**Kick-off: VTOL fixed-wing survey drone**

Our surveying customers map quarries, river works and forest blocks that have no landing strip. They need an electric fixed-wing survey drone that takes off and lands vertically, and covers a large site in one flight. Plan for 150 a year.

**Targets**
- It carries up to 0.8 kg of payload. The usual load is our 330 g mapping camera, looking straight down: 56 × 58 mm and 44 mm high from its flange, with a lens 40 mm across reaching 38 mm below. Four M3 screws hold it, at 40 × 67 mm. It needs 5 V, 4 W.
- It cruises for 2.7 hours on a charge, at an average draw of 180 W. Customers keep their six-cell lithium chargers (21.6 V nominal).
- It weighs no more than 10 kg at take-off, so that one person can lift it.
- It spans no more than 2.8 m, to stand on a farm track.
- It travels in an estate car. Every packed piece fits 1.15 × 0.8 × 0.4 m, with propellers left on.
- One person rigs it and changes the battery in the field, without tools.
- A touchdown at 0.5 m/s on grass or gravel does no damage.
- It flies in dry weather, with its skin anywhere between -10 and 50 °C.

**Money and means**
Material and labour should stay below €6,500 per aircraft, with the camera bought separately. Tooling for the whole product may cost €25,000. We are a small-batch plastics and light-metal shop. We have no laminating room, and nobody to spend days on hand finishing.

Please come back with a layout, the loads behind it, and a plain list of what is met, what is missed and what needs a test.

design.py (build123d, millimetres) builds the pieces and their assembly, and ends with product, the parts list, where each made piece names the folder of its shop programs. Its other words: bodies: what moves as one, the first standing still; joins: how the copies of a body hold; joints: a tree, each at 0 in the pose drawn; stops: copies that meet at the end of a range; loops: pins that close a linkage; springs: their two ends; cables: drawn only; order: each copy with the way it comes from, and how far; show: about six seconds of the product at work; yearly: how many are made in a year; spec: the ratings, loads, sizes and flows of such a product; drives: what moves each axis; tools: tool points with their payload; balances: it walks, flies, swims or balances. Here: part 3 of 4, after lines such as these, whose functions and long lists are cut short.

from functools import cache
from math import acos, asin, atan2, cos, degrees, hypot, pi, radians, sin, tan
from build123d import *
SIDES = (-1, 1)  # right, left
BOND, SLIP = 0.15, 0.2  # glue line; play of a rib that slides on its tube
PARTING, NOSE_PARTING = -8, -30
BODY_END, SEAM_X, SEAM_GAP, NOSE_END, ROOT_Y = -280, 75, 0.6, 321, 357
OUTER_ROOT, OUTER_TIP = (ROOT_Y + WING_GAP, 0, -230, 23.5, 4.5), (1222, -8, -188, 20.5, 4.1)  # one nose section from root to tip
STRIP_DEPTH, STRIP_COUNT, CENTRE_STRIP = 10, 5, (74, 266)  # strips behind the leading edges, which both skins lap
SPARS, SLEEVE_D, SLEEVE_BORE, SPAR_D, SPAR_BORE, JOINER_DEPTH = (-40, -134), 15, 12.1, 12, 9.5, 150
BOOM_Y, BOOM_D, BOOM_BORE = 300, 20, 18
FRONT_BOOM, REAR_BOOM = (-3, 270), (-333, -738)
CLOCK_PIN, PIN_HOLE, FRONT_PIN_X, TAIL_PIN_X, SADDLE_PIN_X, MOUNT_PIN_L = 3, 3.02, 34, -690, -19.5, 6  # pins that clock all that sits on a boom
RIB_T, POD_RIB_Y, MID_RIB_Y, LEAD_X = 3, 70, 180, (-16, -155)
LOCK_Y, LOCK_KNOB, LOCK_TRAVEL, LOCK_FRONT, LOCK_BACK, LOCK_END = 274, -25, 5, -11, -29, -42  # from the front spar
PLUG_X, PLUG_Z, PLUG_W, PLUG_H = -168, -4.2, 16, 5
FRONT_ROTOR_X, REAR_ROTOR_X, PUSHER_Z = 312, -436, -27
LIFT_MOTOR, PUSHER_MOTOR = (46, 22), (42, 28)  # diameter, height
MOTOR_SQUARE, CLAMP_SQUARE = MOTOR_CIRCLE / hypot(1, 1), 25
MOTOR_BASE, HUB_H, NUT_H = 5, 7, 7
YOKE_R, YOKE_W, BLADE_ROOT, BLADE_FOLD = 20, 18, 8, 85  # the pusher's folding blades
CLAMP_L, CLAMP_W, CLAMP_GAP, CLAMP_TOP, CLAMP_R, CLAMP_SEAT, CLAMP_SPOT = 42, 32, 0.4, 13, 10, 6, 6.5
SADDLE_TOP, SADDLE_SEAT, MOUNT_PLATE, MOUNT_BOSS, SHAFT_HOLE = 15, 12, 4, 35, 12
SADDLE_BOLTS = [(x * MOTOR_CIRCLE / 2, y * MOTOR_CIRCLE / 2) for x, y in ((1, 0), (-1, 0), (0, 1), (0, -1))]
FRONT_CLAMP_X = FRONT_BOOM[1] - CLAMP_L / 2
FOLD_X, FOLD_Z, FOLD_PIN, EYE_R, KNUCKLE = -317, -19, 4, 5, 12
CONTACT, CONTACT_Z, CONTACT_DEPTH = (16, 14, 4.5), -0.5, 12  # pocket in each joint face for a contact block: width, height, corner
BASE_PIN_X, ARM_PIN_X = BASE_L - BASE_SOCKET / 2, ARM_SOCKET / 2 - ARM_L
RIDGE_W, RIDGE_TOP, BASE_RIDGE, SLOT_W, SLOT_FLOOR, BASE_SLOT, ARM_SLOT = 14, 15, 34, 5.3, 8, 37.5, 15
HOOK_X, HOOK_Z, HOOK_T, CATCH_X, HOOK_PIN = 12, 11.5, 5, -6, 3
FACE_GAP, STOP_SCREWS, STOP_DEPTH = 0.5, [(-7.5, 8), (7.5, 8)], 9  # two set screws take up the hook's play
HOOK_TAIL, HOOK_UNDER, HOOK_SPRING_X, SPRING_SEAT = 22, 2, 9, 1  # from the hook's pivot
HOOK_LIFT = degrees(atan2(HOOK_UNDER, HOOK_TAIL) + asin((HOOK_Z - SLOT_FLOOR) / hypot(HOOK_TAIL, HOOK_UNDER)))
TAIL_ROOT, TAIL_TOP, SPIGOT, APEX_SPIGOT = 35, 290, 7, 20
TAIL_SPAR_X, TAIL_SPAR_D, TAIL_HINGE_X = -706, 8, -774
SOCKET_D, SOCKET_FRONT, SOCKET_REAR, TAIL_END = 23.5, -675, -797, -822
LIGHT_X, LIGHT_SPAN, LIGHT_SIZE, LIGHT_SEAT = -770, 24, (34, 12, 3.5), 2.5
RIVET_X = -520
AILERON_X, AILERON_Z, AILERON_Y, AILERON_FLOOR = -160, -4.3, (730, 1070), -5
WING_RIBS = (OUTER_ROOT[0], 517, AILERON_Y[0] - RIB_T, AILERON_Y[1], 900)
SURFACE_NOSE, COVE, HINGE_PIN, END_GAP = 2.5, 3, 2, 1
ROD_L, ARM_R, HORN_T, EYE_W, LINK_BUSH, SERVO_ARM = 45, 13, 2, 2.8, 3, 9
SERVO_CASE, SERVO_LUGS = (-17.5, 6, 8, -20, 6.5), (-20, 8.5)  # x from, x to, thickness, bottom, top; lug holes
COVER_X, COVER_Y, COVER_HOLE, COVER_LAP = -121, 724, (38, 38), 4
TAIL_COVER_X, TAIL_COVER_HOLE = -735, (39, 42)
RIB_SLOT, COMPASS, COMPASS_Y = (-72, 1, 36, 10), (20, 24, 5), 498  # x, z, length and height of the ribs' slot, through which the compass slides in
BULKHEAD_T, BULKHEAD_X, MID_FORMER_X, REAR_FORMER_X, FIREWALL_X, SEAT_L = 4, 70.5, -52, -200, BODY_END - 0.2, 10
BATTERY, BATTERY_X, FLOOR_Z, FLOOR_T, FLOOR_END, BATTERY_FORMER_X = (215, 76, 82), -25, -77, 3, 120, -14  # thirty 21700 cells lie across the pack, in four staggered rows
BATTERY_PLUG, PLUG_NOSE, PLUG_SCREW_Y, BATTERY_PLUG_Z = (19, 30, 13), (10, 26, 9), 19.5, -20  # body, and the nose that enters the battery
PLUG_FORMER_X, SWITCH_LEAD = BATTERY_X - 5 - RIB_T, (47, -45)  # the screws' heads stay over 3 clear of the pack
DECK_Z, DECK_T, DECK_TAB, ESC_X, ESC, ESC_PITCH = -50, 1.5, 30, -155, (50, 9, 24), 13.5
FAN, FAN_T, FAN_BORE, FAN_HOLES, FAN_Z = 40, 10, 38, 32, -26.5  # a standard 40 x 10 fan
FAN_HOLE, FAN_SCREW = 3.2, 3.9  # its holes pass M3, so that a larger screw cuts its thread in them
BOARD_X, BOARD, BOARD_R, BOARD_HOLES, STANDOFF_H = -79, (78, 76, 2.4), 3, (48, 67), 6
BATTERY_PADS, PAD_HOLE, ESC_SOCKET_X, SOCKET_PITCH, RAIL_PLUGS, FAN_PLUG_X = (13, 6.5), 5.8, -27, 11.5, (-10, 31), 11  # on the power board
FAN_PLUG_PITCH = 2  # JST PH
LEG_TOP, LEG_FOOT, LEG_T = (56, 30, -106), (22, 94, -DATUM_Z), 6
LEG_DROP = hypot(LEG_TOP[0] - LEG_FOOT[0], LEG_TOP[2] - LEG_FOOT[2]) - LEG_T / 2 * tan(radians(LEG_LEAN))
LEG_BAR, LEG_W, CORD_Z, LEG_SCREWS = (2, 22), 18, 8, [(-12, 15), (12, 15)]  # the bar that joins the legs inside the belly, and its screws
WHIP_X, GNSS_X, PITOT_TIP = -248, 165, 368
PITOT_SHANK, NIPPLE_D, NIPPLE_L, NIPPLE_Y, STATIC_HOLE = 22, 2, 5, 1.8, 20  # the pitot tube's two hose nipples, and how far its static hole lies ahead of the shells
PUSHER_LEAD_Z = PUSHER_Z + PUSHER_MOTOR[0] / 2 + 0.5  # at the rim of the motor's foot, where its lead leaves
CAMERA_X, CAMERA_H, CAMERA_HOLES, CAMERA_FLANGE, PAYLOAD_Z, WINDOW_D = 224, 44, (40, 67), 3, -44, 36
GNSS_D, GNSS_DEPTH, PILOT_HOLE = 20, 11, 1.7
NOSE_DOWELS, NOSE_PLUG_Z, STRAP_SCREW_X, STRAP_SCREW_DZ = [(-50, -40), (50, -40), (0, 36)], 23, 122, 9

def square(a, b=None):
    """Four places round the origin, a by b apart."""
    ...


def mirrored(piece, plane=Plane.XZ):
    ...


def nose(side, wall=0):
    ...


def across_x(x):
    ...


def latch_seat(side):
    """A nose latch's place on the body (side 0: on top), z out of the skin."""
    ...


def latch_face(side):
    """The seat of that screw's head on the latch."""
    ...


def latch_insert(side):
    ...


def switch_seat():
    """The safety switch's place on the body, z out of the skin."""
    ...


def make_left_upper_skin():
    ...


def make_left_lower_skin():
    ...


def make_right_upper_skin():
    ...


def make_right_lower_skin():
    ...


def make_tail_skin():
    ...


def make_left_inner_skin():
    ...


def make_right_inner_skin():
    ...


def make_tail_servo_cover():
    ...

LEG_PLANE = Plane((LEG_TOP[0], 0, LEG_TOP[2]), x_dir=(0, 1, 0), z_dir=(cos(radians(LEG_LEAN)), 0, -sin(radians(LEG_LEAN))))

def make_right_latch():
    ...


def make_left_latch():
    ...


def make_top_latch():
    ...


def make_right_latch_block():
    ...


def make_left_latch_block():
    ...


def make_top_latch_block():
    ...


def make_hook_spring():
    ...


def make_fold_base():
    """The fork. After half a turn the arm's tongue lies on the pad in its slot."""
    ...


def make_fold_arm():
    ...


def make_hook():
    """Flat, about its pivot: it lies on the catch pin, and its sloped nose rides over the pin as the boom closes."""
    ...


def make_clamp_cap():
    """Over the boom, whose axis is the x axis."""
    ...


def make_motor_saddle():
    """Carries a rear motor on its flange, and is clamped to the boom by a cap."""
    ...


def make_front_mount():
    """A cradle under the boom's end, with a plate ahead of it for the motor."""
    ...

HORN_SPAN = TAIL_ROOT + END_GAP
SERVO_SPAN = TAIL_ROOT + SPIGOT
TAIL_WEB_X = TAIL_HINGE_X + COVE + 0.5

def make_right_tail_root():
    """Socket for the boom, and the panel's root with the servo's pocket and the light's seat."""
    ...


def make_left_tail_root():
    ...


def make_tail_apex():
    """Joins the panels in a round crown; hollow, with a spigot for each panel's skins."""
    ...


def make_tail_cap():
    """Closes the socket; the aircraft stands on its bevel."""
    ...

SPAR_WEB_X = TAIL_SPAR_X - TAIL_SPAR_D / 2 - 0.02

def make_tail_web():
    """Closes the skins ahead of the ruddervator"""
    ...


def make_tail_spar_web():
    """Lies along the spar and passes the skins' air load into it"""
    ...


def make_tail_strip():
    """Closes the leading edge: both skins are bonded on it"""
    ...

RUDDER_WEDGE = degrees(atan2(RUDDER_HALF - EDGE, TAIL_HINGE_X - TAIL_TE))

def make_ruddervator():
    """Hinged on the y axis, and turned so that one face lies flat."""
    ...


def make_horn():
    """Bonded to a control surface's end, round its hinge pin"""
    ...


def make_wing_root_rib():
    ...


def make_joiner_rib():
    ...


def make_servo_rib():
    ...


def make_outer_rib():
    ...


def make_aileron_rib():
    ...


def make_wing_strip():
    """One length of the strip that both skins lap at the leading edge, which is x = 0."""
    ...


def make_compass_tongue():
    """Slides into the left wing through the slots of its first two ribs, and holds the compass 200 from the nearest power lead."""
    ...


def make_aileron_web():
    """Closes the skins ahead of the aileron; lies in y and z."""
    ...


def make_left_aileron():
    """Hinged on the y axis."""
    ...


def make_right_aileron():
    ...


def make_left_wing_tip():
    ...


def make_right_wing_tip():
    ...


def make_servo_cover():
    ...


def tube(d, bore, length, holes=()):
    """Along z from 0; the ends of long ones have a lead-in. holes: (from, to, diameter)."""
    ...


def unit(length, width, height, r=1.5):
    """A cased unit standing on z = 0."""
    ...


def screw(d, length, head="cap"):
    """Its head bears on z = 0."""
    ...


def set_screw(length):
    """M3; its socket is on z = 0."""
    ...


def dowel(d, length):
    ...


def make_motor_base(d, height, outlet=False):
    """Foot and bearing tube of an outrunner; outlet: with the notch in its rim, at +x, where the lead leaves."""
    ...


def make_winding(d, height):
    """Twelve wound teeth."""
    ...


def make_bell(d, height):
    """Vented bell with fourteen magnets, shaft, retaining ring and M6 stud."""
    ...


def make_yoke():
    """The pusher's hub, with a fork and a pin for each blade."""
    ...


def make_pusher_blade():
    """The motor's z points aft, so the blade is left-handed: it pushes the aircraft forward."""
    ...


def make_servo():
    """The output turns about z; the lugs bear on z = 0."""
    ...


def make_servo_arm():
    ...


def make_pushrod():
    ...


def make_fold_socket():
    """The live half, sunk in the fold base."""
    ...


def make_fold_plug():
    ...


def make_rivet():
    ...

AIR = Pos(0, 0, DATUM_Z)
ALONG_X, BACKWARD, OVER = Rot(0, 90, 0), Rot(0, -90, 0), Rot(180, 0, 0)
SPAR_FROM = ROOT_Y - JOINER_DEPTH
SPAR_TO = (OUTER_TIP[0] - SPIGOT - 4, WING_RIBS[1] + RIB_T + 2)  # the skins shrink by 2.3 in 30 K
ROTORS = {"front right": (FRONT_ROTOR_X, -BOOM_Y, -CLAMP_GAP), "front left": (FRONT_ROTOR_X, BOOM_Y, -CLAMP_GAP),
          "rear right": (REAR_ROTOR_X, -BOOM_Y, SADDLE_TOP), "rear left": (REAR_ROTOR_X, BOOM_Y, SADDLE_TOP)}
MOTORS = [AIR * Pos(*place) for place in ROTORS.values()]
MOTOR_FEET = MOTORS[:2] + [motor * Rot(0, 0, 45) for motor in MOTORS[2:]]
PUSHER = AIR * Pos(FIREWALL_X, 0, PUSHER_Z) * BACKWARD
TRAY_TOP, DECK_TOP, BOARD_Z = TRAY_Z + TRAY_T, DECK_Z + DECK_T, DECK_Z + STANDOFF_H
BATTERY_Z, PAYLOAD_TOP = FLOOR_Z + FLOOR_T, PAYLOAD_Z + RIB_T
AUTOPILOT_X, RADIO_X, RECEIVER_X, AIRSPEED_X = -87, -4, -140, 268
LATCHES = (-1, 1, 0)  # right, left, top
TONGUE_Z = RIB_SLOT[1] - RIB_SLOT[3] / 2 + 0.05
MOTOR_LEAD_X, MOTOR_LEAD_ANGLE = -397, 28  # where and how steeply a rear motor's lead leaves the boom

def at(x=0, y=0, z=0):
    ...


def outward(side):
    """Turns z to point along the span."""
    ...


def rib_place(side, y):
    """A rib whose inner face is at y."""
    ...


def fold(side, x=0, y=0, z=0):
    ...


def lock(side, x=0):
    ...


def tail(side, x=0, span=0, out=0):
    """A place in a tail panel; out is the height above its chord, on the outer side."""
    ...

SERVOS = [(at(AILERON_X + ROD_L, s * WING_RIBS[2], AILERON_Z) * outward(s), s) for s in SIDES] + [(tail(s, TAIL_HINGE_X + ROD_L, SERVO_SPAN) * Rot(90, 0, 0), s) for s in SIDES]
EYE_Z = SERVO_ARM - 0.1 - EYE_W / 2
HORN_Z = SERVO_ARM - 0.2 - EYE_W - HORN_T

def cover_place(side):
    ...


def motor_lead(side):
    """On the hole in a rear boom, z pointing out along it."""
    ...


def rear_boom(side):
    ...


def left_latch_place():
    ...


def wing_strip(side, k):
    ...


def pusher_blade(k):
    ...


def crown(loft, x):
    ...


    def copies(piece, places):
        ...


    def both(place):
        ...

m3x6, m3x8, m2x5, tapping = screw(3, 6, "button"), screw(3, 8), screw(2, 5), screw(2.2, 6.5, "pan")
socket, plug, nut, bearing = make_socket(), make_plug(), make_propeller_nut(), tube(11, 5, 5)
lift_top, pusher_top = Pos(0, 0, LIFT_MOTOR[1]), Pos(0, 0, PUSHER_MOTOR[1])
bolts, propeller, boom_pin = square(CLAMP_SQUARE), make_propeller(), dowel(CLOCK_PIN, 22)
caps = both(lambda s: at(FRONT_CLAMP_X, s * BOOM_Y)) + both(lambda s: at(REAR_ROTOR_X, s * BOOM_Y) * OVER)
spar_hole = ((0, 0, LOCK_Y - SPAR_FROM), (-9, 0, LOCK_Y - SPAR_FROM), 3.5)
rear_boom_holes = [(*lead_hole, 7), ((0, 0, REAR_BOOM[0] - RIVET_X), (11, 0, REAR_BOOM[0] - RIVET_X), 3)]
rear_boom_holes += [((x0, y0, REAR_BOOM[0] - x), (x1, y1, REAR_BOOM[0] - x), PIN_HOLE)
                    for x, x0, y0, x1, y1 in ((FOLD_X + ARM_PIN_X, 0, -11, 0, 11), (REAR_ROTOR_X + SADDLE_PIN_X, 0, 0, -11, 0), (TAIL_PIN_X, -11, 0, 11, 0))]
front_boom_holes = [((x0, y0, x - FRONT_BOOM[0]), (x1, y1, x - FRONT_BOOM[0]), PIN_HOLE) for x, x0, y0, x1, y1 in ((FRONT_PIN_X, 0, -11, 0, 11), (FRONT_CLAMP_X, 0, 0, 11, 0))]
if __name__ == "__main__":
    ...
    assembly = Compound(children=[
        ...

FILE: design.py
        at(GNSS_X, 0, crown(nose(1), GNSS_X) - GNSS_DEPTH) * tube(GNSS_D, 0, 58),  # GNSS antenna-1
        AIR * latch_seat(-1).location * make_right_latch(),  # Right latch-1
        AIR * left_latch_place() * make_left_latch(),  # Left latch-1
        AIR * latch_seat(0).location * make_top_latch(),  # Top latch-1
        AIR * make_right_latch_block(),  # Right latch block-1
        AIR * make_left_latch_block(),  # Left latch block-1
        AIR * make_top_latch_block(),  # Top latch block-1
        *copies(tube(4, 3, -4), [AIR * latch_insert(side).location for side in LATCHES]),  # Latch insert
        *copies(screw(3, 8, "button"), [AIR * latch_face(side).location for side in LATCHES]),  # Latch screw
        *copies(tube(BOOM_D - 0.05, BOOM_BORE, FRONT_BOOM[1] - FRONT_BOOM[0], front_boom_holes), both(lambda s: at(FRONT_BOOM[0], s * BOOM_Y) * ALONG_X)),  # Front boom
        *copies(tube(BOOM_D - 0.05, BOOM_BORE, REAR_BOOM[0] - REAR_BOOM[1], rear_boom_holes), both(rear_boom)),  # Rear boom
        *copies(tube(6.9, 5.2, 16), both(lambda s: motor_lead(s) * Pos(0, 0, -8.5))),  # Boom grommet
        *copies(make_rivet(), both(lambda s: at(RIVET_X, s * BOOM_Y, -BOOM_D / 2) * OVER)),  # Boom plug
        *copies(boom_pin, both(lambda s: at(FRONT_PIN_X, s * BOOM_Y - 11) * outward(1)) + both(lambda s: at(TAIL_PIN_X, s * BOOM_Y, -11))),  # Boom pin
        *copies(dowel(CLOCK_PIN, 26), both(lambda s: fold(s, BASE_PIN_X, -13) * outward(1))),  # Base pin
        *copies(dowel(CLOCK_PIN, 24), both(lambda s: fold(s, ARM_PIN_X, -12) * outward(1))),  # Arm pin
        *copies(dowel(CLOCK_PIN, MOUNT_PIN_L), both(lambda s: at(FRONT_CLAMP_X, s * BOOM_Y, 1 - BOOM_BORE / 2) * OVER) + both(lambda s: at(REAR_ROTOR_X + SADDLE_PIN_X, s * BOOM_Y, BOOM_BORE / 2 - 1))),  # Mount pin
        *copies(make_front_mount(), both(lambda s: at(FRONT_CLAMP_X, s * BOOM_Y))),  # Front mount
        *copies(make_motor_saddle(), both(lambda s: at(REAR_ROTOR_X, s * BOOM_Y))),  # Motor saddle
        *copies(make_clamp_cap(), caps),  # Clamp cap
        *copies(screw(3, 12), [cap * Pos(x, y, CLAMP_SEAT) for cap in caps for x, y in bolts]),  # Clamp screw
        *copies(m3x8, [motor * Pos(x, y, -MOUNT_PLATE) * OVER for motor in MOTORS[:2] for x, y in square(MOTOR_SQUARE)]),  # Front motor screw
        *copies(screw(3, 8, "button"), [at(REAR_ROTOR_X + x, s * BOOM_Y + y, SADDLE_SEAT) * OVER for s in SIDES for x, y in SADDLE_BOLTS]),  # Rear motor screw
        *copies(make_motor_base(*LIFT_MOTOR), MOTOR_FEET),  # Lift motor base
        *copies(make_winding(*LIFT_MOTOR), MOTORS),  # Lift motor winding
        *copies(bearing, [motor * Pos(0, 0, z) for motor in MOTORS for z in (1.5, LIFT_MOTOR[1] - 9)]),  # Lift motor bearing
        *copies(make_bell(*LIFT_MOTOR), MOTORS),  # Lift motor bell
        *copies(propeller, [MOTORS[k] * lift_top for k in (0, 3)]),  # Anticlockwise propeller
        *copies(mirrored(propeller), [MOTORS[k] * lift_top for k in (1, 2)]),  # Clockwise propeller
        PUSHER * make_motor_base(*PUSHER_MOTOR, outlet=True),  # Pusher motor base-1
        PUSHER * make_winding(*PUSHER_MOTOR),  # Pusher motor winding-1
        *copies(bearing, [PUSHER * Pos(0, 0, z) for z in (1.5, PUSHER_MOTOR[1] - 9)]),  # Pusher motor bearing
        PUSHER * make_bell(*PUSHER_MOTOR),  # Pusher motor bell-1
        *copies(screw(3, 8, "button"), [PUSHER * Pos(x, y, -RIB_T) * OVER for x, y in square(MOTOR_SQUARE)]),  # Pusher screw
        pusher_blade(1) * make_yoke(),  # Pusher propeller-1
        *copies(make_pusher_blade(), [pusher_blade(k) for k in (1, 2)]),  # Pusher blade
        *copies(nut, [motor * lift_top * Pos(0, 0, HUB_H) for motor in MOTORS] + [PUSHER * pusher_top * Pos(0, 0, HUB_H)]),  # Propeller nut
        *copies(make_fold_base(), both(fold)),  # Fold base
        *copies(make_fold_arm(), both(fold)),  # Fold arm
        *copies(make_fold_socket(), both(fold)),  # Fold socket
        *copies(make_fold_plug(), both(fold)),  # Fold plug
        *copies(set_screw(6), [fold(s, 0, y, z) * BACKWARD for s in SIDES for y, z in STOP_SCREWS]),  # Stop screw
        *copies(dowel(FOLD_PIN, 26), both(lambda s: fold(s, 0, -13, FOLD_Z) * outward(1))),  # Fold pin
        *copies(make_hook(), both(lambda s: fold(s, HOOK_X, HOOK_T / 2, HOOK_Z) * Rot(90, 0, 0))),  # Hook
        *copies(dowel(HOOK_PIN, 16), both(lambda s: fold(s, HOOK_X, -8, HOOK_Z) * outward(1))),  # Hook pin
        *copies(dowel(HOOK_PIN, 16), both(lambda s: fold(s, CATCH_X, -8, HOOK_Z) * outward(1))),  # Catch pin
        *copies(make_hook_spring(), both(lambda s: fold(s, HOOK_X + HOOK_SPRING_X, 0, SLOT_FLOOR - SPRING_SEAT))),  # Hook spring
        tail(-1) * make_right_tail_root(),  # Right tail root-1
        tail(1) * make_left_tail_root(),  # Left tail root-1
        AIR * make_tail_apex(),  # Tail apex-1
        *copies(make_tail_skin(), [tail(-1, 0, TAIL_ROOT), tail(1, 0, TAIL_TOP) * OVER]),  # Tail skin
        tail(-1, 0, TAIL_ROOT) * OVER * make_right_inner_skin(),  # Right inner skin-1
        tail(1, 0, TAIL_ROOT) * make_left_inner_skin(),  # Left inner skin-1
        *copies(make_tail_servo_cover(), [tail(-1, 0, TAIL_ROOT + TAIL_COVER_HOLE[1] + COVER_LAP) * OVER, tail(1, 0, TAIL_ROOT)]),  # Tail servo cover
        *copies(tube(TAIL_SPAR_D, 6, TAIL_TOP - 4), both(lambda s: tail(s, TAIL_SPAR_X, 13) * outward(1))),  # Tail spar
        *copies(make_tail_web(), both(lambda s: tail(s) * across_x(TAIL_WEB_X).location * Pos((SERVO_SPAN + TAIL_TOP - APEX_SPIGOT) / 2))),  # Tail web
        *copies(make_tail_spar_web(), both(lambda s: tail(s) * across_x(SPAR_WEB_X - RIB_T).location * Pos((SERVO_SPAN + TAIL_TOP - APEX_SPIGOT) / 2))),  # Tail spar web
        *copies(make_tail_strip(), both(lambda s: tail(s, 0, SERVO_SPAN + BOND))),  # Tail strip
        *copies(make_tail_cap(), both(lambda s: at(SOCKET_REAR, s * BOOM_Y) * BACKWARD)),  # Tail cap
        *copies(unit(*LIGHT_SIZE, 3), both(lambda s: tail(s, LIGHT_X, LIGHT_SPAN, LIGHT_SEAT) * Rot(90 + 90 * s, 0, 0))),  # Navigation light
        *copies(make_ruddervator(), both(lambda s: tail(s, TAIL_HINGE_X, HORN_SPAN + HORN_T) * Rot(0, RUDDER_WEDGE, 0))),  # Ruddervator
        AIR * make_right_upper_skin(),  # Right upper skin-1
        AIR * make_right_lower_skin(),  # Right lower skin-1
        AIR * make_left_upper_skin(),  # Left upper skin-1
        AIR * make_left_lower_skin(),  # Left lower skin-1
        *copies(tube(SPAR_D, SPAR_BORE, SPAR_TO[0] - SPAR_FROM, [spar_hole]), both(lambda s: at(SPARS[0], s * SPAR_FROM) * outward(s))),  # Wing spar
        *copies(tube(SPAR_D, SPAR_BORE, SPAR_TO[1] - SPAR_FROM), both(lambda s: at(SPARS[1], s * SPAR_FROM) * outward(s))),  # Rear joiner
        *copies(make_wing_root_rib(), both(lambda s: rib_place(s, WING_RIBS[0]))),  # Wing root rib
        *copies(make_joiner_rib(), both(lambda s: rib_place(s, WING_RIBS[1]))),  # Joiner rib
        *copies(make_servo_rib(), both(lambda s: rib_place(s, WING_RIBS[2]))),  # Servo rib
        *copies(make_outer_rib(), both(lambda s: rib_place(s, WING_RIBS[3]))),  # Outer rib
        *copies(make_aileron_rib(), both(lambda s: rib_place(s, WING_RIBS[4]))),  # Aileron rib
        *copies(make_wing_strip(), [wing_strip(s, k) for s in SIDES for k in range(STRIP_COUNT)]),  # Wing strip
        at(RIB_SLOT[0], WING_RIBS[0], TONGUE_Z) * make_compass_tongue(),  # Compass tongue-1
        at(RIB_SLOT[0], COMPASS_Y, TONGUE_Z + RIB_T) * unit(*COMPASS),  # Compass-1
        *copies(make_aileron_web(), both(lambda s: at(AILERON_X + COVE + 0.3 + RIB_T / 2) * Rot(0, 0, 90 - 90 * s) * across_x(-RIB_T / 2).location)),  # Aileron web
        AIR * make_right_wing_tip(),  # Right wing tip-1
        AIR * make_left_wing_tip(),  # Left wing tip-1
        *copies(plug, both(lambda s: at(PLUG_X, s * OUTER_ROOT[0], PLUG_Z) * outward(s))),  # Wing plug
        *copies(make_servo_cover(), both(cover_place)),  # Servo cover
        at(AILERON_X, -AILERON_Y[0] - END_GAP - HORN_T, AILERON_Z) * make_right_aileron(),  # Right aileron-1
        at(AILERON_X, AILERON_Y[0] + END_GAP + HORN_T, AILERON_Z) * make_left_aileron(),  # Left aileron-1
        *copies(dowel(HINGE_PIN, 16), [at(AILERON_X, s * y, AILERON_Z) * outward(s) for s in SIDES for y in (AILERON_Y[0] - 4, AILERON_Y[1] - 10)]),  # Aileron pin
        *copies(dowel(HINGE_PIN, 16), [tail(s, TAIL_HINGE_X, y) * outward(1) for s in SIDES for y in (TAIL_ROOT - 4, TAIL_TOP - 10)]),  # Ruddervator pin
        *copies(make_servo(), [frame for frame, _ in SERVOS]),  # Servo
        *copies(make_servo_arm(), [frame * Rot(0, 0, 90 + 90 * way) for frame, way in SERVOS]),  # Servo arm
        *copies(make_pushrod(), [frame * Pos(0, way * ARM_R, EYE_Z) for frame, way in SERVOS]),  # Pushrod
        *copies(tube(LINK_BUSH, 2.05, EYE_W + 0.2), [frame * Pos(x, way * ARM_R, HORN_Z + HORN_T) for frame, way in SERVOS for x in (0, -ROD_L)]),  # Link bush
        *copies(make_horn(), [frame * Pos(-ROD_L, 0, HORN_Z + HORN_T / 2) * Rot(90 + 90 * way, 0, 0) * Pos(0, 0, -HORN_T / 2) for frame, way in SERVOS]),  # Horn
        *copies(m2x5, [frame * Pos(0, way * ARM_R, EYE_Z - EYE_W / 2 - 0.1) * OVER for frame, way in SERVOS]),  # Arm screw
        *copies(m2x5, [frame * Pos(-ROD_L, way * ARM_R, SERVO_ARM) for frame, way in SERVOS]),  # Horn screw
        *copies(m2x5, [frame * Pos(x, 0, -1.5) * OVER for frame, _ in SERVOS[:2] for x in SERVO_LUGS]),  # Wing servo screw
        *copies(tapping, [frame * Pos(x, 0, -1.5) * OVER for frame, _ in SERVOS[2:] for x in SERVO_LUGS]),  # Tail servo screw
    ])

# ---------------------------------------------------------------- product
GREY, BLACK, ANODISED, CARBON = "#9aa0ac paint", "#1b1c20 plastic", "#1b1c20 anodised aluminium", "#202228 plastic"
PLY, LAMINATE, ALUMINIUM = "plywood", "phenolic laminate", "aluminium 6061-T6"
NAMES = {-1: "right", 1: "left"}


def made(names, material, finish):
    return {name: {"folder": name.lower().replace(" ", "_"), "material": material, "finish": finish} for name in names.split(", ")}


def bought(what, grams, finish=BLACK, material="ABS", threads=()):
    return {"bought": what, "grams": grams, "finish": finish, "material": material, **({"threads": list(threads)} if threads else {})}


def standard(names, size):
    return {name: {"bought": size} for name in names.split(", ")}


def thread(d, start, end, male=False):
    return {"male": male, "d": d, "pitch": {2: 0.4, 3: 0.5, 6: 1}[d], "from": list(start), "to": list(end)}


def motor(name, what, size, grams):
    _, height = size
    return {f"{name} base": bought(what, grams[0], "aluminium", ALUMINIUM, [thread(3, (x, y, 0), (x, y, MOTOR_BASE)) for x, y in square(MOTOR_SQUARE)]),
            f"{name} winding": bought(what, grams[1], "copper", "copper"),
            f"{name} bearing": bought(what, 2, "steel", "bearing steel 100Cr6"),
            f"{name} bell": bought(what, grams[2], ANODISED, ALUMINIUM, [thread(6, (0, 0, height + HUB_H), (0, 0, height + HUB_H + NUT_H), True)])}


def carbon(d, bore, length, note=""):
    """The tube's supplier cuts, chamfers and drills it."""
    return bought(f"carbon fibre tube {d} x {bore} x {length:g}{note}", round(pi / 4 * (d * d - bore * bore) * length * 0.00155), CARBON, "carbon fibre")


def some(name, *numbers):
    return [f"{name}-{k}" for k in numbers]


def nth(name, k, each=1):
    """The k-th lot (from 1) of so many copies."""
    return some(name, *range((k - 1) * each + 1, k * each + 1))

def point(place):
    return [round(v, 3) for v in place.position]


def way_of(place, local=(0, 0, 1)):
    return [round(v, 5) for v in (place * Pos(*local)).position - place.position]


def put(names, way=(0, 0, 1), travel=60, **more):
    return {"put": [names] if isinstance(names, str) else names, "from": [round(v, 5) for v in way], "travel": travel, **more}


def first(names):
    return {"put": [names] if isinstance(names, str) else names}


def group(name, steps, *where, **more):
    return [{"group": name, "steps": steps}, put(f"@{name}", *where, **more)]


UP, DOWN, FORE, AFT = (0, 0, 1), (0, 0, -1), (1, 0, 0), (-1, 0, 0)
SERVO = "digital servo 8 mm, 6 V, 0.5 N m, metal gears"
FOLDING = "folding carbon propeller 10 x 8, left-handed pusher, on a sprung yoke"
pieces = {
    **made("Lower shell, Upper shell, Hatch, Lower nose, Upper nose, Tail skin, Right upper skin, Right lower skin, Left upper skin, Left lower skin, Right tail root, "
           "Left tail root, Tail apex, Right inner skin, Left inner skin, Tail servo cover, Right wing tip, Left wing tip, Servo cover", "ASA", GREY),
    **made("Ruddervator, Right aileron, Left aileron", "PETG", GREY),
    **made("Right hatch rail, Left hatch rail, Leg block, Bolt housing, Tray lug, Right nose strap, Left nose strap, Nose block, Antenna collar, Tail cap, "
           "Firewall seat, Right latch block, Left latch block, Top latch block, Right centre strip, Left centre strip, Wing strip", "ASA", BLACK),
    **made("Bolt slider", "ASA", "#6d727c plastic"),
    **made("Right latch, Left latch, Top latch, Tail strip", "PETG", BLACK),
    **made("Hatch frame, Bulkhead, Battery former, Mid former, Rear former, Battery floor, Pod rib, Centre rib, Nose frame, Tail web, Wing root rib, Joiner rib, Outer rib, "
           "Aileron web, Aileron rib, Plug former, Tail spar web, Compass tongue", PLY, PLY),
    **made("Root rib, Avionics tray", LAMINATE, CARBON),
    **made("Leg", "aluminium 7075-T6", ANODISED),  # yields at 700 N a foot; a touchdown at 0.5 m/s gives 410
    **made("Boom carrier, Front mount, Motor saddle, Clamp cap, Fold base, Fold arm, Hook, Horn", ALUMINIUM, ANODISED),
    **made("Firewall, Deck, Payload deck, Nose bush, Servo rib", ALUMINIUM, "aluminium"),
    **made("Bolt spring, Hook spring", "stainless steel 304", "stainless steel"),
    **made("Power board", "FR4", "green"),
    **standard("Hatch screw, Nose screw, Tail servo screw", "TAPPING 2.2x6.5"),
    **standard("Fan screw", f"TAPPING {FAN_SCREW}x9.5"),
    # Every machine screw goes in with medium thread-locker
    **standard("Tray screw, Board screw, Camera screw", "ISO7380 M3x6"),
    **standard("Stop screw", "ISO4026 M3x6"),
    **standard("Pusher screw, Rear motor screw, Leg screw, Plug screw, Latch screw", "ISO7380 M3x8"),
    **standard("Front motor screw", "ISO4762 M3x8"),
    **standard("Clamp screw", "ISO4762 M3x12"),
    **standard("Arm screw, Horn screw, Wing servo screw", "ISO4762 M2x5"),
    **standard("Insert, Latch insert", "INSERT M3x4"),
    **standard("Standoff", f"STANDOFF M3x{STANDOFF_H}"),
    **standard("Wing bolt", "ISO2338 3x16"),
    **standard("Nose dowel", "ISO2338 4x12"),
    **standard("Fold pin", f"ISO2338 {FOLD_PIN}x26"),
    **standard("Boom pin", f"ISO2338 {CLOCK_PIN}x22"),
    **standard("Base pin", f"ISO2338 {CLOCK_PIN}x26"),
    **standard("Arm pin", f"ISO2338 {CLOCK_PIN}x24"),
    **standard("Mount pin", f"ISO2338 {CLOCK_PIN}x{MOUNT_PIN_L}"),
    **standard("Hook pin, Catch pin", f"ISO2338 {HOOK_PIN}x16"),
    **standard("Aileron pin, Ruddervator pin", f"ISO2338 {HINGE_PIN}x16"),
    "Front sleeve": carbon(SLEEVE_D, SLEEVE_BORE, 2 * ROOT_Y, ", drilled"),
    "Rear sleeve": carbon(SLEEVE_D, SLEEVE_BORE, 2 * ROOT_Y),
    "Wing spar": carbon(SPAR_D, SPAR_BORE, SPAR_TO[0] - SPAR_FROM, ", drilled"),
    "Rear joiner": carbon(SPAR_D, SPAR_BORE, SPAR_TO[1] - SPAR_FROM),
    "Front boom": carbon(BOOM_D, BOOM_BORE, FRONT_BOOM[1] - FRONT_BOOM[0], ", drilled"),
    "Rear boom": carbon(BOOM_D, BOOM_BORE, REAR_BOOM[0] - REAR_BOOM[1], ", drilled"),
    "Tail spar": carbon(TAIL_SPAR_D, 6, TAIL_TOP - 4),
    **motor("Lift motor", "brushless outrunner motor 4110, 470 rpm/V, 22 V, 45 A peak", LIFT_MOTOR, (24, 72, 55)),
    **motor("Pusher motor", "brushless outrunner motor 3515, 550 rpm/V, 22 V, 45 A peak", PUSHER_MOTOR, (22, 90, 62)),
    "Anticlockwise propeller": bought("carbon propeller 16 x 5.4, anticlockwise", 27, CARBON, "carbon fibre"),
    "Clockwise propeller": bought("carbon propeller 16 x 5.4, clockwise", 27, CARBON, "carbon fibre"),
    "Pusher propeller": bought(FOLDING, 12, ANODISED, ALUMINIUM),
    "Pusher blade": bought(FOLDING, 7, CARBON, "carbon fibre"),
    "Propeller nut": bought("flanged propeller lock nut M6", 2, ANODISED, ALUMINIUM, [thread(6, (0, 0, 0), (0, 0, NUT_H))]),
    "Servo": bought(SERVO, 8, ANODISED, ALUMINIUM),
    "Servo arm": bought(SERVO, 1, "aluminium", ALUMINIUM, [thread(2, (0, -ARM_R, SERVO_ARM), (0, -ARM_R, SERVO_ARM + 2.5))]),
    "Pushrod": bought("pushrod M2 with two eye links, 45 between eyes", 2, BLACK, "stainless steel 304"),
    "Link bush": bought("brass spacer 3 x 2 x 3", 0.1, "brass", "brass"),
    "Motor controller": bought("brushless speed controller for six cells, 25.2 V 60 A, with heat sink and a current limit of 45 A", 40, "#27407a plastic"),
    "Fan": bought("fan 40 x 10, 5 V 1 W", 14, BLACK, "PBT-GF30"),
    "Battery": bought("lithium-ion battery 6S5P of high-drain 21700 cells, 21.6 V 25 Ah, 250 A peak, with 150 A time-lag fuse, protection board with output switch, thermistor, "
                      "current gauge and blind-mate socket", 2300, "#2f5fa8 plastic"),
    "Battery plug": bought("blind-mate battery plug with signal poles, 180 A, 300 A peak", 35, BLACK, "PA6",
                           [thread(3, (PLUG_FORMER_X - BATTERY_X, s * PLUG_SCREW_Y, 0), (PLUG_FORMER_X - BATTERY_X - 6, s * PLUG_SCREW_Y, 0)) for s in SIDES]),
    "Battery strap": {**bought("hook-and-loop strap 20 wide", 8, "black fabric", "fabric"), "flexible": True},
    "Autopilot": bought("autopilot 5 V 2 W, two inertial units, barometer", 42, "#d9731f plastic"),
    "Compass": bought("three-axis compass module, CAN, 5 V 0.1 W", 4, "#2c6b3a plastic"),
    "Damping pad": bought("self-adhesive damping foam 3 thick", 2, "grey foam", "foam"),
    "Data radio": bought("telemetry radio 915 MHz, 5 V 1 W", 24),
    "Receiver": bought("control receiver 2.4 GHz, 5 V 0.3 W", 4),
    "Safety switch": bought("latching stop switch for an 8 mm panel hole, with lamp, 5 V", 4),
    "Whip antenna": bought("whip antenna 915 MHz on an SMA bulkhead socket", 9),
    "GNSS antenna": bought("helix GNSS antenna with RTK receiver, 5 V 0.8 W", 28),
    "Airspeed sensor": bought("differential pressure sensor 5 V", 6, "#2c6b3a plastic"),
    "Pitot tube": bought("pitot-static tube", 6, "aluminium", ALUMINIUM),
    "Camera": bought("mapping camera 24 MP on a flange, with 20 mm lens and filter glass, 5 V 4 W", 330, ANODISED, ALUMINIUM),
    "Navigation light": bought("LED navigation light 6 V 1 W", 3, "#f3e4ee plastic", "PC"),
    **{f"Fold {half}": bought(f"keyed blind-mate blade {half}, 3 poles 30 A, 60 A peak, and 3 poles 5 A", 6, BLACK, "PA6") for half in ("socket", "plug")},
    **{name: bought("EPDM sleeve, 5 bore, cut to length", 0.3, "black rubber", "rubber") for name in ("Boom grommet", "Firewall grommet")},
    "Port grommet": bought("rubber edge grommet for a 24 x 9 slot", 0.2, "black rubber", "rubber"),
    "Boom plug": bought("nylon push-in plug 3", 0.1, BLACK, "PA6"),
    **{name: bought("keyed blind-mate socket, 8 poles, 5 A", 2, "white plastic", "PA6") for name in ("Wing socket", "Nose socket")},
    **{name: bought("keyed blind-mate plug, 8 poles, 5 A", 2, "white plastic", "PA6") for name in ("Wing plug", "Nose plug")},
}
pieces["Front mount"]["threads"] = [thread(3, (x, y, -CLAMP_GAP), (x, y, -9)) for x, y in square(CLAMP_SQUARE)]
pieces["Motor saddle"]["threads"] = [thread(3, (x, y, CLAMP_GAP), (x, y, SADDLE_TOP)) for x, y in square(CLAMP_SQUARE)]
pieces["Servo rib"]["threads"] = [thread(2, (AILERON_X + ROD_L + x, AILERON_Z, 0), (AILERON_X + ROD_L + x, AILERON_Z, RIB_T)) for x in SERVO_LUGS]
pieces["Payload deck"]["threads"] = [thread(3, (CAMERA_X + x, y, 0), (CAMERA_X + x, y, RIB_T)) for x, y in square(*CAMERA_HOLES)]
pieces["Fold base"]["threads"] = [thread(3, (FACE_GAP, y, z), (STOP_DEPTH, y, z)) for y, z in STOP_SCREWS]
pieces["Leg"]["threads"] = [thread(3, (x, y, 0), (x, y, LEG_T)) for x, y in LEG_SCREWS]
pieces["Horn"]["threads"] = [thread(2, (0, -ARM_R, 0), (0, -ARM_R, HORN_T))]

bodies = {"airframe": ["Lower shell-1"], "tail": ["Tail apex-1", *some("Clamp cap", 3, 4)]}
joins, joints, stops, loops, drives, springs, cables = [], [], [], [], [], [], []


def join(how, piece, *others):
    joins.extend([piece, other, how] for other in others)


def hinge(name, on, place, axis, copies, **more):
    bodies[name] = bodies.get(name, []) + copies
    joints.append({"name": name, "type": "hinge", "on": on, "moves": name, "at": point(place), "axis": list(axis), **more})


def servo_screws(k):
    return nth("Wing servo screw", k, 2) if k < 3 else nth("Tail servo screw", k - 2, 2)


def motor_parts(name, k):
    return [f"{name} base-{k}", f"{name} winding-{k}", *nth(f"{name} bearing", k, 2), f"{name} bell-{k}"]


# Centre body and nose
BODY_RIBS = [f"{name}-{k}" for name in ("Pod rib", "Centre rib", "Root rib") for k in (1, 2)]
LAPS = ["Right centre strip-1", "Left centre strip-1", "Firewall seat-1"]
LATCH_BLOCKS = ["Right latch block-1", "Left latch block-1", "Top latch block-1"]
join("glue", "Lower shell-1", "Upper shell-1", "Bulkhead-1", "Battery former-1", "Plug former-1", "Mid former-1", "Rear former-1", "Firewall-1", "Leg block-1", *BODY_RIBS, *LAPS)
join("glue", "Upper shell-1", "Bulkhead-1", "Hatch frame-1", *BODY_RIBS, *LAPS)
join("glue", "Upper shell-1", "Whip antenna-1")  # held by its own panel nut
join("glue", "Lower shell-1", "Safety switch-1")  # held by its own panel nut
join("glue", "Firewall-1", "Firewall grommet-1", "Firewall seat-1")
join("glue", "Hatch frame-1", "Right hatch rail-1", "Left hatch rail-1")
join("glue", "Battery floor-1", "Plug former-1", "Battery former-1", "Bulkhead-1")
join("glue", "Leg block-1", "Battery floor-1", "Bulkhead-1")
join("glue", "Bulkhead-1", "Nose socket-1")
join("glue", "Deck-1", "Mid former-1", "Rear former-1")
join("glue", "Deck-1", *some("Motor controller", 1, 2, 3, 4, 5))  # on thermal tape that peels off
join("press", "Deck-1", *some("Standoff", 1, 2, 3, 4))  # self-clinching
join("glue", "Avionics tray-1", "Damping pad-1", "Data radio-1", "Receiver-1")  # on foam tape that peels off
join("glue", "Damping pad-1", "Autopilot-1")  # by the pad's own adhesive
join("tie", "Battery strap-1", "Battery-1", "Battery floor-1")
join("glue", "Lower nose-1", "Nose frame-1", "Payload deck-1", "Nose block-1", "Right nose strap-1", "Left nose strap-1", *LATCH_BLOCKS[:2])
join("glue", "Upper nose-1", "Antenna collar-1")
join("glue", "Antenna collar-1", "GNSS antenna-1")
join("glue", "Nose frame-1", "Nose plug-1", *LATCH_BLOCKS, *some("Nose dowel", 1, 2, 3))
join("glue", "Nose bush-1", "Nose block-1", "Pitot tube-1")
join("glue", "Payload deck-1", "Airspeed sensor-1")  # on foam tape that peels off
join("snap", "Lower shell-1", "Right latch-1", "Left latch-1")
join("snap", "Upper shell-1", "Top latch-1")
for k, anchor in enumerate(LATCH_BLOCKS, 1):
    join("press", anchor, f"Latch insert-{k}")  # knurled and set hot
for k in range(1, 5):
    join("press", f"Tray lug-{k}", f"Insert-{k}")  # knurled and set hot
    join("glue", f"Tray lug-{k}", "Front sleeve-1" if k < 3 else "Rear sleeve-1")

# Booms, fold, wings and tail, side by side. The hooks hold the tail out; folded, it is held by two loose straps, which come off before flight.
# Booms are bonded with epoxy whose glass beads keep the carbon off the metal, and pinned. Skins grow with heat and carbon doesn't, so only the innermost ribs are bonded to their tubes
hinge("tail", "airframe", at(FOLD_X, 0, FOLD_Z), (0, -1, 0), [], range=[0, 180], lifted=True, holds_by=["Hook-1", "Catch pin-1"],
      after={f"{name} hook": HOOK_LIFT for name in NAMES.values()})
stops += [{"joint": "tail", "at": 0, "between": ["Fold arm-1", "Stop screw-1"]}, {"joint": "tail", "at": 180, "between": ["Fold arm-1", "Fold base-1"]}]
for k, s in enumerate(SIDES, 1):
    side, Side = NAMES[s], NAMES[s].title()
    for sleeve in ("Front sleeve-1", "Rear sleeve-1"):
        join("glue", sleeve, f"Pod rib-{k}", f"Boom carrier-{k}")
    join("glue", "Front sleeve-1", f"Bolt housing-{k}")
    join("glue", f"Root rib-{k}", f"Wing socket-{k}")
    join("glue", f"Boom carrier-{k}", f"Front boom-{k}", f"Fold base-{k}", f"Boom pin-{k}")
    join("glue", f"Front mount-{k}", f"Mount pin-{k}")  # retaining compound
    join("glue", f"Boom carrier-{k}", *nth("Port grommet", k, 3))  # held by their lips
    join("clamp", f"Front boom-{k}", f"Front mount-{k}", f"Clamp cap-{k}")
    join("glue", f"Fold base-{k}", f"Fold pin-{k}", f"Hook pin-{k}", f"Base pin-{k}")  # retaining compound; the pins drive out warm
    hinge(f"{side} hook", "airframe", fold(s, HOOK_X, 0, HOOK_Z), (0, 1, 0), [f"Hook-{k}"], range=[0, HOOK_LIFT])
    stops += [{"joint": f"{side} hook", "at": 0, "between": [f"Hook-{k}", f"Catch pin-{k}"]}, {"joint": f"{side} hook", "at": HOOK_LIFT, "between": [f"Hook-{k}", f"Fold base-{k}"]}]
    springs.append({"copy": f"Hook spring-{k}", "from": ["airframe", point(fold(s, HOOK_X + HOOK_SPRING_X, 0, SLOT_FLOOR - SPRING_SEAT))],
                    "to": [f"{side} hook", point(fold(s, HOOK_X + HOOK_SPRING_X, 0, HOOK_Z + HOOK_UNDER))]})

    root, tail_skins = f"{Side} tail root-1", [f"Tail skin-{k}", f"{Side} inner skin-1"]
    bodies["tail"] += [root, *tail_skins, f"Boom grommet-{k}", f"Tail servo cover-{k}",
                       *(f"{name}-{k}" for name in ("Fold arm", "Fold plug", "Arm pin", "Catch pin", "Rear boom", "Boom plug", "Motor saddle", "Tail spar", "Tail web", "Tail spar web", "Tail strip",
                                                    "Tail cap", "Navigation light")), f"Boom pin-{k + 2}", f"Mount pin-{k + 2}",
                       *nth("Rear motor screw", k, 4), *nth("Clamp screw", k + 2, 4), *motor_parts("Lift motor", k + 2)[:-1]]
    join("glue", f"Fold arm-{k}", f"Catch pin-{k}", f"Arm pin-{k}")  # retaining compound
    join("glue", f"Motor saddle-{k}", f"Mount pin-{k + 2}")  # retaining compound
    join("glue", f"Fold base-{k}", f"Fold socket-{k}")
    join("glue", f"Fold arm-{k}", f"Fold plug-{k}")
    join("glue", f"Rear boom-{k}", f"Fold arm-{k}", root, f"Boom plug-{k}", f"Boom grommet-{k}")
    join("clamp", f"Rear boom-{k}", f"Motor saddle-{k}", f"Clamp cap-{k + 2}")
    join("glue", root, f"Tail spar-{k}", f"Tail cap-{k}", f"Navigation light-{k}", f"Boom pin-{k + 2}", *tail_skins)
    join("glue", "Tail apex-1", f"Tail spar-{k}", *tail_skins)
    for name in ("Tail web", "Tail spar web", "Tail strip"):
        join("glue", f"{name}-{k}", *tail_skins)
    join("glue", f"Tail spar-{k}", f"Tail spar web-{k}")
    join("glue", *tail_skins)
    join("glue", tail_skins[1], f"Tail servo cover-{k}")  # on tape that peels off

    bodies[f"{side} bolt"] = [f"Bolt slider-{k}", f"Wing bolt-{k}"]
    joints.append({"name": f"{side} bolt", "type": "slide", "on": "airframe", "moves": f"{side} bolt", "at": point(lock(s)), "axis": list(AFT), "range": [0, LOCK_TRAVEL]})
    stops += [{"joint": f"{side} bolt", "at": travel, "between": [f"Bolt slider-{k}", f"Bolt housing-{k}"]} for travel in (0, LOCK_TRAVEL)]
    springs.append({"copy": f"Bolt spring-{k}", "from": ["airframe", point(lock(s, LOCK_END))], "to": [f"{side} bolt", point(lock(s, LOCK_BACK))]})
    join("glue", f"Bolt slider-{k}", f"Wing bolt-{k}")

    wing, ribs = f"{side} wing", [f"{name}-{k}" for name in ("Wing root rib", "Joiner rib", "Servo rib", "Outer rib", "Aileron rib")]
    strips = nth("Wing strip", k, STRIP_COUNT)
    skins = [f"{Side} upper skin-1", f"{Side} lower skin-1"]
    bodies[wing] = [*skins, *ribs, *strips, f"{Side} wing tip-1", *(f"{name}-{k}" for name in ("Wing spar", "Rear joiner", "Aileron web", "Wing plug", "Servo cover"))]
    joints.append({"name": wing, "type": "slide", "on": "airframe", "moves": wing, "at": point(at(SPARS[0], s * ROOT_Y)), "axis": [0, s, 0], "range": [0, JOINER_DEPTH + 100],
                   "comes_out": True, "after": {f"{side} bolt": LOCK_TRAVEL}, "holds_by": [f"Wing bolt-{k}", f"Wing spar-{k}"]})
    for skin in skins:
        join("glue", skin, *ribs, *strips, f"Aileron web-{k}", f"{Side} wing tip-1")
    join("glue", *skins)
    join("glue", skins[1], f"Servo cover-{k}")  # on tape that peels off
    join("glue", ribs[0], f"Wing spar-{k}", f"Rear joiner-{k}", f"Wing plug-{k}")
bodies["left wing"] += ["Compass tongue-1", "Compass-1"]
join("glue", "Compass tongue-1", "Wing root rib-2")  # a bead of silicone, which a knife cuts
join("glue", "Compass tongue-1", "Compass-1")  # on foam tape that peels off

# Control surfaces: servo arm, rod and horn make a parallelogram
SURFACES = [("right aileron", "right wing", "Right aileron-1", nth("Aileron pin", 1, 2), 20), ("left aileron", "left wing", "Left aileron-1", nth("Aileron pin", 2, 2), 20),
            ("right ruddervator", "tail", "Ruddervator-1", nth("Ruddervator pin", 1, 2), 25), ("left ruddervator", "tail", "Ruddervator-2", nth("Ruddervator pin", 2, 2), 25)]
for k, ((name, on, surface, pins, throw), (frame, way)) in enumerate(zip(SURFACES, SERVOS), 1):
    axis = way_of(frame)
    bodies[on] += [f"Servo-{k}", *servo_screws(k)]
    hinge(f"{name} servo", on, frame * Pos(0, 0, SERVO_ARM), axis, [f"Servo arm-{k}", f"Arm screw-{k}", f"Link bush-{2 * k - 1}"], range=[-throw, throw])
    hinge(f"{name} rod", f"{name} servo", frame * Pos(0, way * ARM_R, EYE_Z), axis, [f"Pushrod-{k}"])
    hinge(name, on, frame * Pos(-ROD_L, 0, 0), axis, [surface, f"Horn-{k}", f"Horn screw-{k}", f"Link bush-{2 * k}", *pins])
    loops.append({"between": [f"{name} rod", name], "at": point(frame * Pos(-ROD_L, way * ARM_R, EYE_Z)), "axis": axis})
    join("glue", surface, f"Horn-{k}", *pins)
    drives.append({"joint": f"{name} servo", "by": [f"Servo-{k}", f"Servo arm-{k}"], "rated": 0.2, "peak": 0.5, "speed": 400, "brake": False})

# Rotors
PROPELLERS = ["Anticlockwise propeller-1", "Clockwise propeller-1", "Clockwise propeller-2", "Anticlockwise propeller-2", "Pusher propeller-1"]
for k, (name, place) in enumerate(zip(ROTORS, MOTORS), 1):
    hinge(f"{name} rotor", "airframe" if k < 3 else "tail", place, UP, [f"Lift motor bell-{k}", PROPELLERS[k - 1], f"Propeller nut-{k}"])
    drives.append({"joint": f"{name} rotor", "by": [f"Lift motor base-{k}", f"Lift motor bell-{k}"], "rated": 0.5, "peak": 0.9, "speed": 48000, "brake": False})
hinge("pusher", "airframe", PUSHER, AFT, ["Pusher motor bell-1", PROPELLERS[4], "Propeller nut-5"])
for k in (1, 2):  # flung open as the pusher turns; the yoke's springs fold them aft, clear of the ground, when it stops
    hinge(f"pusher blade {k}", "pusher", pusher_blade(k) * Pos(YOKE_R, 0, HUB_H / 2), way_of(pusher_blade(k), (0, -1, 0)), [f"Pusher blade-{k}"], range=[0, BLADE_FOLD], holds_by="load")
drives.append({"joint": "pusher", "by": ["Pusher motor base-1", "Pusher motor bell-1"], "rated": 0.4, "peak": 0.75, "speed": 60000, "brake": False})

# Supply rails:
#   21.6 V, 50 A in hover and 5 x 45 = 225 A for seconds: battery (250 A peak, 150 A time-lag fuse, output switch), blind-mate plug (180 A, 300 A peak), two 16 mm2 leads,
#   power board, and to each of five 60 A controllers, limited to 45 A, a 4 mm2 pair on an XT60 plug (30 A, 60 A peak)
#   5 V 3 A from the power board: fan, autopilot, and through it radio, receiver, compass (by the left wing plug), and by the nose plug GNSS, airspeed sensor and camera
#   6 V 3 A from the power board: the autopilot's servo rail, four servos and two lights
# The board's three outlets differ: the autopilot's 5 V is a three-pole JST XH (3 A), the 6 V a two-pole JST XH (3 A), the fan's 5 V a two-pole JST PH (2 A).
# The safety switch, on the outside, opens the battery's output switch through the plug's signal poles: all is dead while the nose goes on or off. The battery's gauge reports to the autopilot.
# Each motor has a lead of three thin-walled 2 mm2 cores from its controller, and each controller a signal lead from the autopilot.
# Each aileron servo's lead passes its wing plug. No lead crosses a fold: rear motor, servo and light are fed by blade contacts in the joint faces, which part as the tail folds.
# Most leads of several cores are drawn as one cable, and the small plugs at their ends are left out
RED_WIRE, BLACK_WIRE, SIGNAL_WIRE = "red rubber", "black rubber", "#d9731f rubber"
SERVO_CORES = [(BLACK_WIRE, -1.3), (RED_WIRE, 0), (SIGNAL_WIRE, 1.3)]  # a flat three-core lead
TAIL_CORES = [BLACK_WIRE, RED_WIRE, SIGNAL_WIRE, BLACK_WIRE, RED_WIRE]  # three to the servo, and two from its supply poles to the light


def cable(d, finish, *runs):
    """runs: a body, then its points, then the next body and so on."""
    stations = []
    for item in runs:
        if isinstance(item, str):
            body = item
        else:
            stations.append((body, item.position if isinstance(item, Location) else at(*item).position))
    places = [p for _, p in stations]
    legs = [(b - a).normalized() for a, b in zip(places, places[1:])]
    ways = [(a + b).normalized() for a, b in zip(legs[:1] + legs, legs + legs[-1:])]
    cables.append({"d": d, "finish": finish, "through": [[body, [round(v, 2) for v in p], [round(v, 3) for v in way]] for (body, p), way in zip(stations, ways)]})


def sided(s, *points):
    return [(x, s * y, z) for x, y, z in points]


BOARD_TOP, ESC_TOP, PILOT_Z = BOARD_Z + BOARD[2], DECK_TOP + ESC[2], TRAY_TOP + 11
PILOT_FRONT, PILOT_REAR, PILOT_SIDE = AUTOPILOT_X + 29, AUTOPILOT_X - 29, 19.5
PLUG_BACK, SOCKET_BACK, BLADES_BACK = BATTERY_X - BATTERY_PLUG[0], FOLD_X + CONTACT_DEPTH, FOLD_X - CONTACT_DEPTH
for s, colour in zip(SIDES, (BLACK_WIRE, RED_WIRE)):
    x, y = BOARD_X + BATTERY_PADS[0], BATTERY_PADS[1]
    cable(7.2, colour, "airframe", *sided(s, *[(PLUG_BACK + (x - PLUG_BACK) * sin(a), y, BOARD_TOP + (BATTERY_PLUG_Z - BOARD_TOP) * cos(a)) for a in (k * pi / 12 for k in range(7))]))
    for k in range(-2, 3):
        x, y, end = BOARD_X + ESC_SOCKET_X + 3.6 * s, k * SOCKET_PITCH, k * ESC_PITCH + 2 * s
        cable(3.4, colour, "airframe", (x, y, BOARD_TOP), (x, y, -20), (x - 3.5, y + s, -12), (x - 12, y + 2 * s, -8.5), (-129.5 - 1.5 * s, end, -13.5), (-134.5 - 2 * s, end, ESC_TOP))
    x, y = BOARD_X + RAIL_PLUGS[0], RAIL_PLUGS[1]
    for core, dx in SERVO_CORES[:3 if s > 0 else 2]:  # the 5 V lead also carries the pack's divided voltage
        run = [(x + dx, y, BOARD_TOP), (x + dx, y + 1, -20), (x + 2 + dx, 37, 3), (x + 4 + dx, 36, 17), (x + 5 + dx, 29, PILOT_Z - 1), (x + 6 + dx, PILOT_SIDE, PILOT_Z)]
        cable(1.3, core, "airframe", *sided(s, *run))
    x = BOARD_X + FAN_PLUG_X + s * FAN_PLUG_PITCH / 2
    cable(1.3, colour, "airframe", (x, -y, BOARD_TOP), (x - 2, -y - 3, -31 + s), (-100, -41, -28 + s), (-170, -37, -27 + s), (-188, -29, FAN_Z + s), (REAR_FORMER_X + 8, -FAN / 2, FAN_Z + s))
for k in range(-2, 3):
    y = k * ESC_PITCH
    cable(1.6, SIGNAL_WIRE, "airframe", (PILOT_REAR, 3 * k, PILOT_Z + 2), (-146, 4 * k, PILOT_Z), (-159, y * 0.7, 12), (-155, y, -10), (-151, y, ESC_TOP))
cable(5, BLACK_WIRE, "airframe", (-168, 0, ESC_TOP), (-169, 0, -14), (-176, 0, -4.5), (-188, 0, -1.5), (-205, 0, -1.5), (-240, 0, -4), (-265, 0, PUSHER_LEAD_Z), (FIREWALL_X - 4, 0, PUSHER_LEAD_Z))
for k, s in enumerate(SIDES):
    cable(5, BLACK_WIRE, "airframe", *sided(s, (-164, 2 * ESC_PITCH, ESC_TOP), (-160, 31, -16), (-146, 40, -13), (-120, 47, -14), (-70, 51, -14), (-42, 53, -13), (-24, 61, -6.5),
                                            (LEAD_X[0] - 3, POD_RIB_Y + 2, -3), (LEAD_X[0], 100, 0), (LEAD_X[0], MID_RIB_Y, 0), (-19, 262, 0), (-18, 283, 0), (-11, 295, 0.5),
                                            (6, BOOM_Y, 3), (FRONT_PIN_X, BOOM_Y, 4.5), (FRONT_BOOM[1] - 10, BOOM_Y, 2.5), (FRONT_ROTOR_X - LIFT_MOTOR[0] / 2, BOOM_Y, 2.5)))
    cable(5, BLACK_WIRE, "airframe", *sided(s, (-174, ESC_PITCH, ESC_TOP), (-174, 15.5, -13), (-172, 27, -4.5), (-166, 46, -2.5), (-161.5, 64, -2.5), (-161, 85, -2.5), (-161, 200, -2.5),
                                            (-167, 265, -1), (-169, 284, 0), (-174, 295, 1), (-187, BOOM_Y, 3), (FOLD_X + BASE_PIN_X, BOOM_Y, 4.5), (FOLD_X + 36, BOOM_Y, 2.5),
                                            (SOCKET_BACK, BOOM_Y, 1.5)))
    cable(5, BLACK_WIRE, "tail", *sided(s, (BLADES_BACK, BOOM_Y, 1.5), (FOLD_X + ARM_PIN_X, BOOM_Y, 4.5), (MOTOR_LEAD_X + 17, BOOM_Y, 3)), motor_lead(s),
          (REAR_ROTOR_X + LIFT_MOTOR[0] / 2, s * BOOM_Y, SADDLE_TOP + 3))
    cable(3, SIGNAL_WIRE, "airframe", *sided(s, (PILOT_REAR, 12, PILOT_Z - 2), (-133, 20, 22), (-151, 24, 20), (-159, 29, 12), (-158, 42, 3), (-155, 62, -1.5), (-154.5, 85, -2.5), (-154.5, 200, -2.5),
                                             (-161, 268, -0.5), (-163.5, 289, 0), (-173, 299, -4), (FOLD_X + BASE_PIN_X, BOOM_Y, -4.5), (FOLD_X + 36, BOOM_Y, -3.5), (SOCKET_BACK, BOOM_Y, -3.5)))
    for n, colour in enumerate(TAIL_CORES):
        e = 1.3 * (n - 2)
        if n < 3:
            end = [(-747, 4, e + 1.3), (-748, 15, e + 1.3), (-745, 28, e + 1.3), (-743, SERVO_SPAN - SERVO_CASE[4], e + 1.3)]
        else:
            end = [(-750 + e, 2, 0), (-757 + e, 10, -0.8 * s), (-764 + e, 20.5, -LIGHT_SEAT * s)]
        cable(1.3, colour, "tail", *sided(s, (BLADES_BACK, BOOM_Y + e, -3), (FOLD_X + ARM_PIN_X, BOOM_Y + e, -4), (TAIL_PIN_X + 40, BOOM_Y - 4.5, e), (TAIL_PIN_X, BOOM_Y - 4.5, e),
                                          (REAR_BOOM[1] + 2, BOOM_Y - 1, e)), *(tail(s, x, span, -s * z) for x, span, z in end))
    cable(3, SIGNAL_WIRE, "airframe", *sided(s, (PILOT_REAR, 17.5, PILOT_Z - 2), (-127, 26, 21), (-141, 37, 13), (-148.5, 62, -1.5), (-149, 85, -2.5), (-149, 200, -2.5), (-154, 270, -1),
                                             (-158.5, 289, 0), (-161, 311, -1), (-165, 328, -3), (PLUG_X, ROOT_Y - 10, PLUG_Z)))
    for colour, dx in SERVO_CORES:
        cable(1.3, colour, f"{NAMES[s]} wing", *sided(s, (PLUG_X + dx, OUTER_ROOT[0] + 8, PLUG_Z), (-162 + dx, 420, -3.5), (LEAD_X[1] + dx, 500, -3), (LEAD_X[1] + dx, 540, -3),
                                                      (-128 + dx, 680, AILERON_Z), (-124 + dx, WING_RIBS[2] + SERVO_CASE[3], AILERON_Z)))
cable(2, SIGNAL_WIRE, "airframe", (PILOT_FRONT, -8, TRAY_TOP + 7), (RADIO_X - 14, -8, TRAY_TOP + 6))
for colour, dy in SERVO_CORES:
    cable(1.3, colour, "airframe", (PILOT_REAR, dy - 13, PILOT_Z + 1), (PILOT_REAR - 10, dy - 13, PILOT_Z + 2), (RECEIVER_X + 4, dy - 12, PILOT_Z), (RECEIVER_X, dy - 11, TRAY_TOP + 7))
cable(2, SIGNAL_WIRE, "airframe", (PLUG_BACK + 3, BATTERY_PLUG[1] / 2, BATTERY_PLUG_Z), (-44, 30, -27), (-42, 43, -40), (PLUG_FORMER_X, *SWITCH_LEAD), (BATTERY_FORMER_X, *SWITCH_LEAD),
      (4, 44, -46), (15, 43, -49), AIR * switch_seat().location * Pos(0, 0, -14))
cable(2, SIGNAL_WIRE, "airframe", (PLUG_BACK + 3, -BATTERY_PLUG[1] / 2, BATTERY_PLUG_Z), (-47, -30, -18), (-58, -38, -2), (-62, -36, 18), (-64, -27, PILOT_Z), (-65, -PILOT_SIDE, PILOT_Z))
cable(2, SIGNAL_WIRE, "left wing", (PLUG_X + 5, OUTER_ROOT[0] + 8, PLUG_Z), (-160, 400, -4), (-150, 425, -7.5), (-118, 450, -8), (-95, 480, -2), (RIB_SLOT[0] - COMPASS[0] / 2, COMPASS_Y, 1.5))
cable(2, BLACK_WIRE, "airframe", (RADIO_X - 14, -22, 19), (-60, -23, 19), (-125, -23, 18), (-160, -20, 15), (-198, -7, 2), (-232, -6, 1), (WHIP_X + 3, -1, 3), (WHIP_X, 0, 10))
cable(3.5, SIGNAL_WIRE, "airframe", (PILOT_FRONT, 0, PILOT_Z + 3), (RADIO_X, 0, PILOT_Z + 3), (20, 0, PILOT_Z + 2.5), (50, 0, NOSE_PLUG_Z), (SEAM_X - 10, 0, NOSE_PLUG_Z))
nose_plug = (SEAM_X + SEAM_GAP + 8, 0, NOSE_PLUG_Z)
cable(2.5, SIGNAL_WIRE, "airframe", nose_plug, (130, -4, 21), (185, -8, 17), (206, -8, 13), (CAMERA_X - 12, -8, PAYLOAD_TOP + CAMERA_H))
cable(2, SIGNAL_WIRE, "airframe", nose_plug, (140, 0, 17), (GNSS_X - 6, 0, 18), (GNSS_X, 0, crown(nose(1), GNSS_X) - GNSS_DEPTH))
cable(2, SIGNAL_WIRE, "airframe", nose_plug, (160, 8, 19), (195, 8, 16), (245, 6, 9), (262, 3, -3), (AIRSPEED_X, 0, PAYLOAD_TOP + 12))
for s in SIDES:  # hoses for total and static pressure
    cable(3, "white silicone", "airframe", *sided(s, (NOSE_END + BOND - PITOT_SHANK - NIPPLE_L, NIPPLE_Y, NOSE_PARTING), (288, 2, -31), (AIRSPEED_X + 12, 2.5, PAYLOAD_TOP + 8)))
cord = [AIR * LEG_PLANE.location * Pos(y, CORD_Z - LEG_DROP - sag, LEG_T / 2 + 1) for y, sag in ((-LEG_FOOT[1], 0), (-45, 2.5), (0, 4), (45, 2.5), (LEG_FOOT[1], 0))]
cable(2, "white fabric", "airframe", *cord)  # keeps the legs from spreading


def servo_steps(k):
    frame, _ = SERVOS[k - 1]
    back = way_of(frame, (0, 0, -1))
    return [put([f"Servo-{k}", f"Servo arm-{k}"], back if k > 2 else DOWN, 30), put(servo_screws(k), back, 12)]


def rod_steps(k):
    frame, way = SERVOS[k - 1]
    return [*group(f"link {k}", [first(f"Pushrod-{k}"), put(nth("Link bush", k, 2), way_of(frame), 10)], way_of(frame, (0, way, 0)), 20),
            put(f"Arm screw-{k}", way_of(frame, (0, 0, -1)), 10), put(f"Horn screw-{k}", way_of(frame), 10)]


def surface_group(k, inward):
    name, _, surface, pins, _ = SURFACES[k - 1]
    back = [-v for v in inward]
    return {"group": name, "steps": [first(surface), put(pins[0], back, 20), put(pins[1], inward, 20), put(f"Horn-{k}", back, 20)]}


def wing_steps(k, s):
    Side, out, back = NAMES[s].title(), (0, s, 0), (0, -s, 0)
    return group(f"{NAMES[s]} wing", [
        first(f"Wing spar-{k}"), put(f"Joiner rib-{k}", back, 330), put(f"Wing root rib-{k}", back, 170), put(f"Rear joiner-{k}", back, 330), put(f"Wing plug-{k}", back, 20),
        put(f"Servo rib-{k}", out, 500), *servo_steps(k), surface_group(k, out), put(f"@{NAMES[s]} aileron", out, 30), put(f"Aileron rib-{k}", out, 330),
        put(f"Outer rib-{k}", out, 160), put(f"{Side} lower skin-1", DOWN, 40), put(f"Aileron web-{k}"), *(put(strip) for strip in nth("Wing strip", k, STRIP_COUNT)),
        put(f"{Side} upper skin-1"), put(f"{Side} wing tip-1", out, 30), put(f"Servo cover-{k}", DOWN, 20),
        *(group("compass", [first("Compass tongue-1"), put("Compass-1")], back, 180) if s > 0 else []),
        *rod_steps(k)], out, JOINER_DEPTH + 20, aside={f"Wing bolt-{k}": [-LOCK_TRAVEL, 0, 0], f"Bolt slider-{k}": [-LOCK_TRAVEL, 0, 0]})
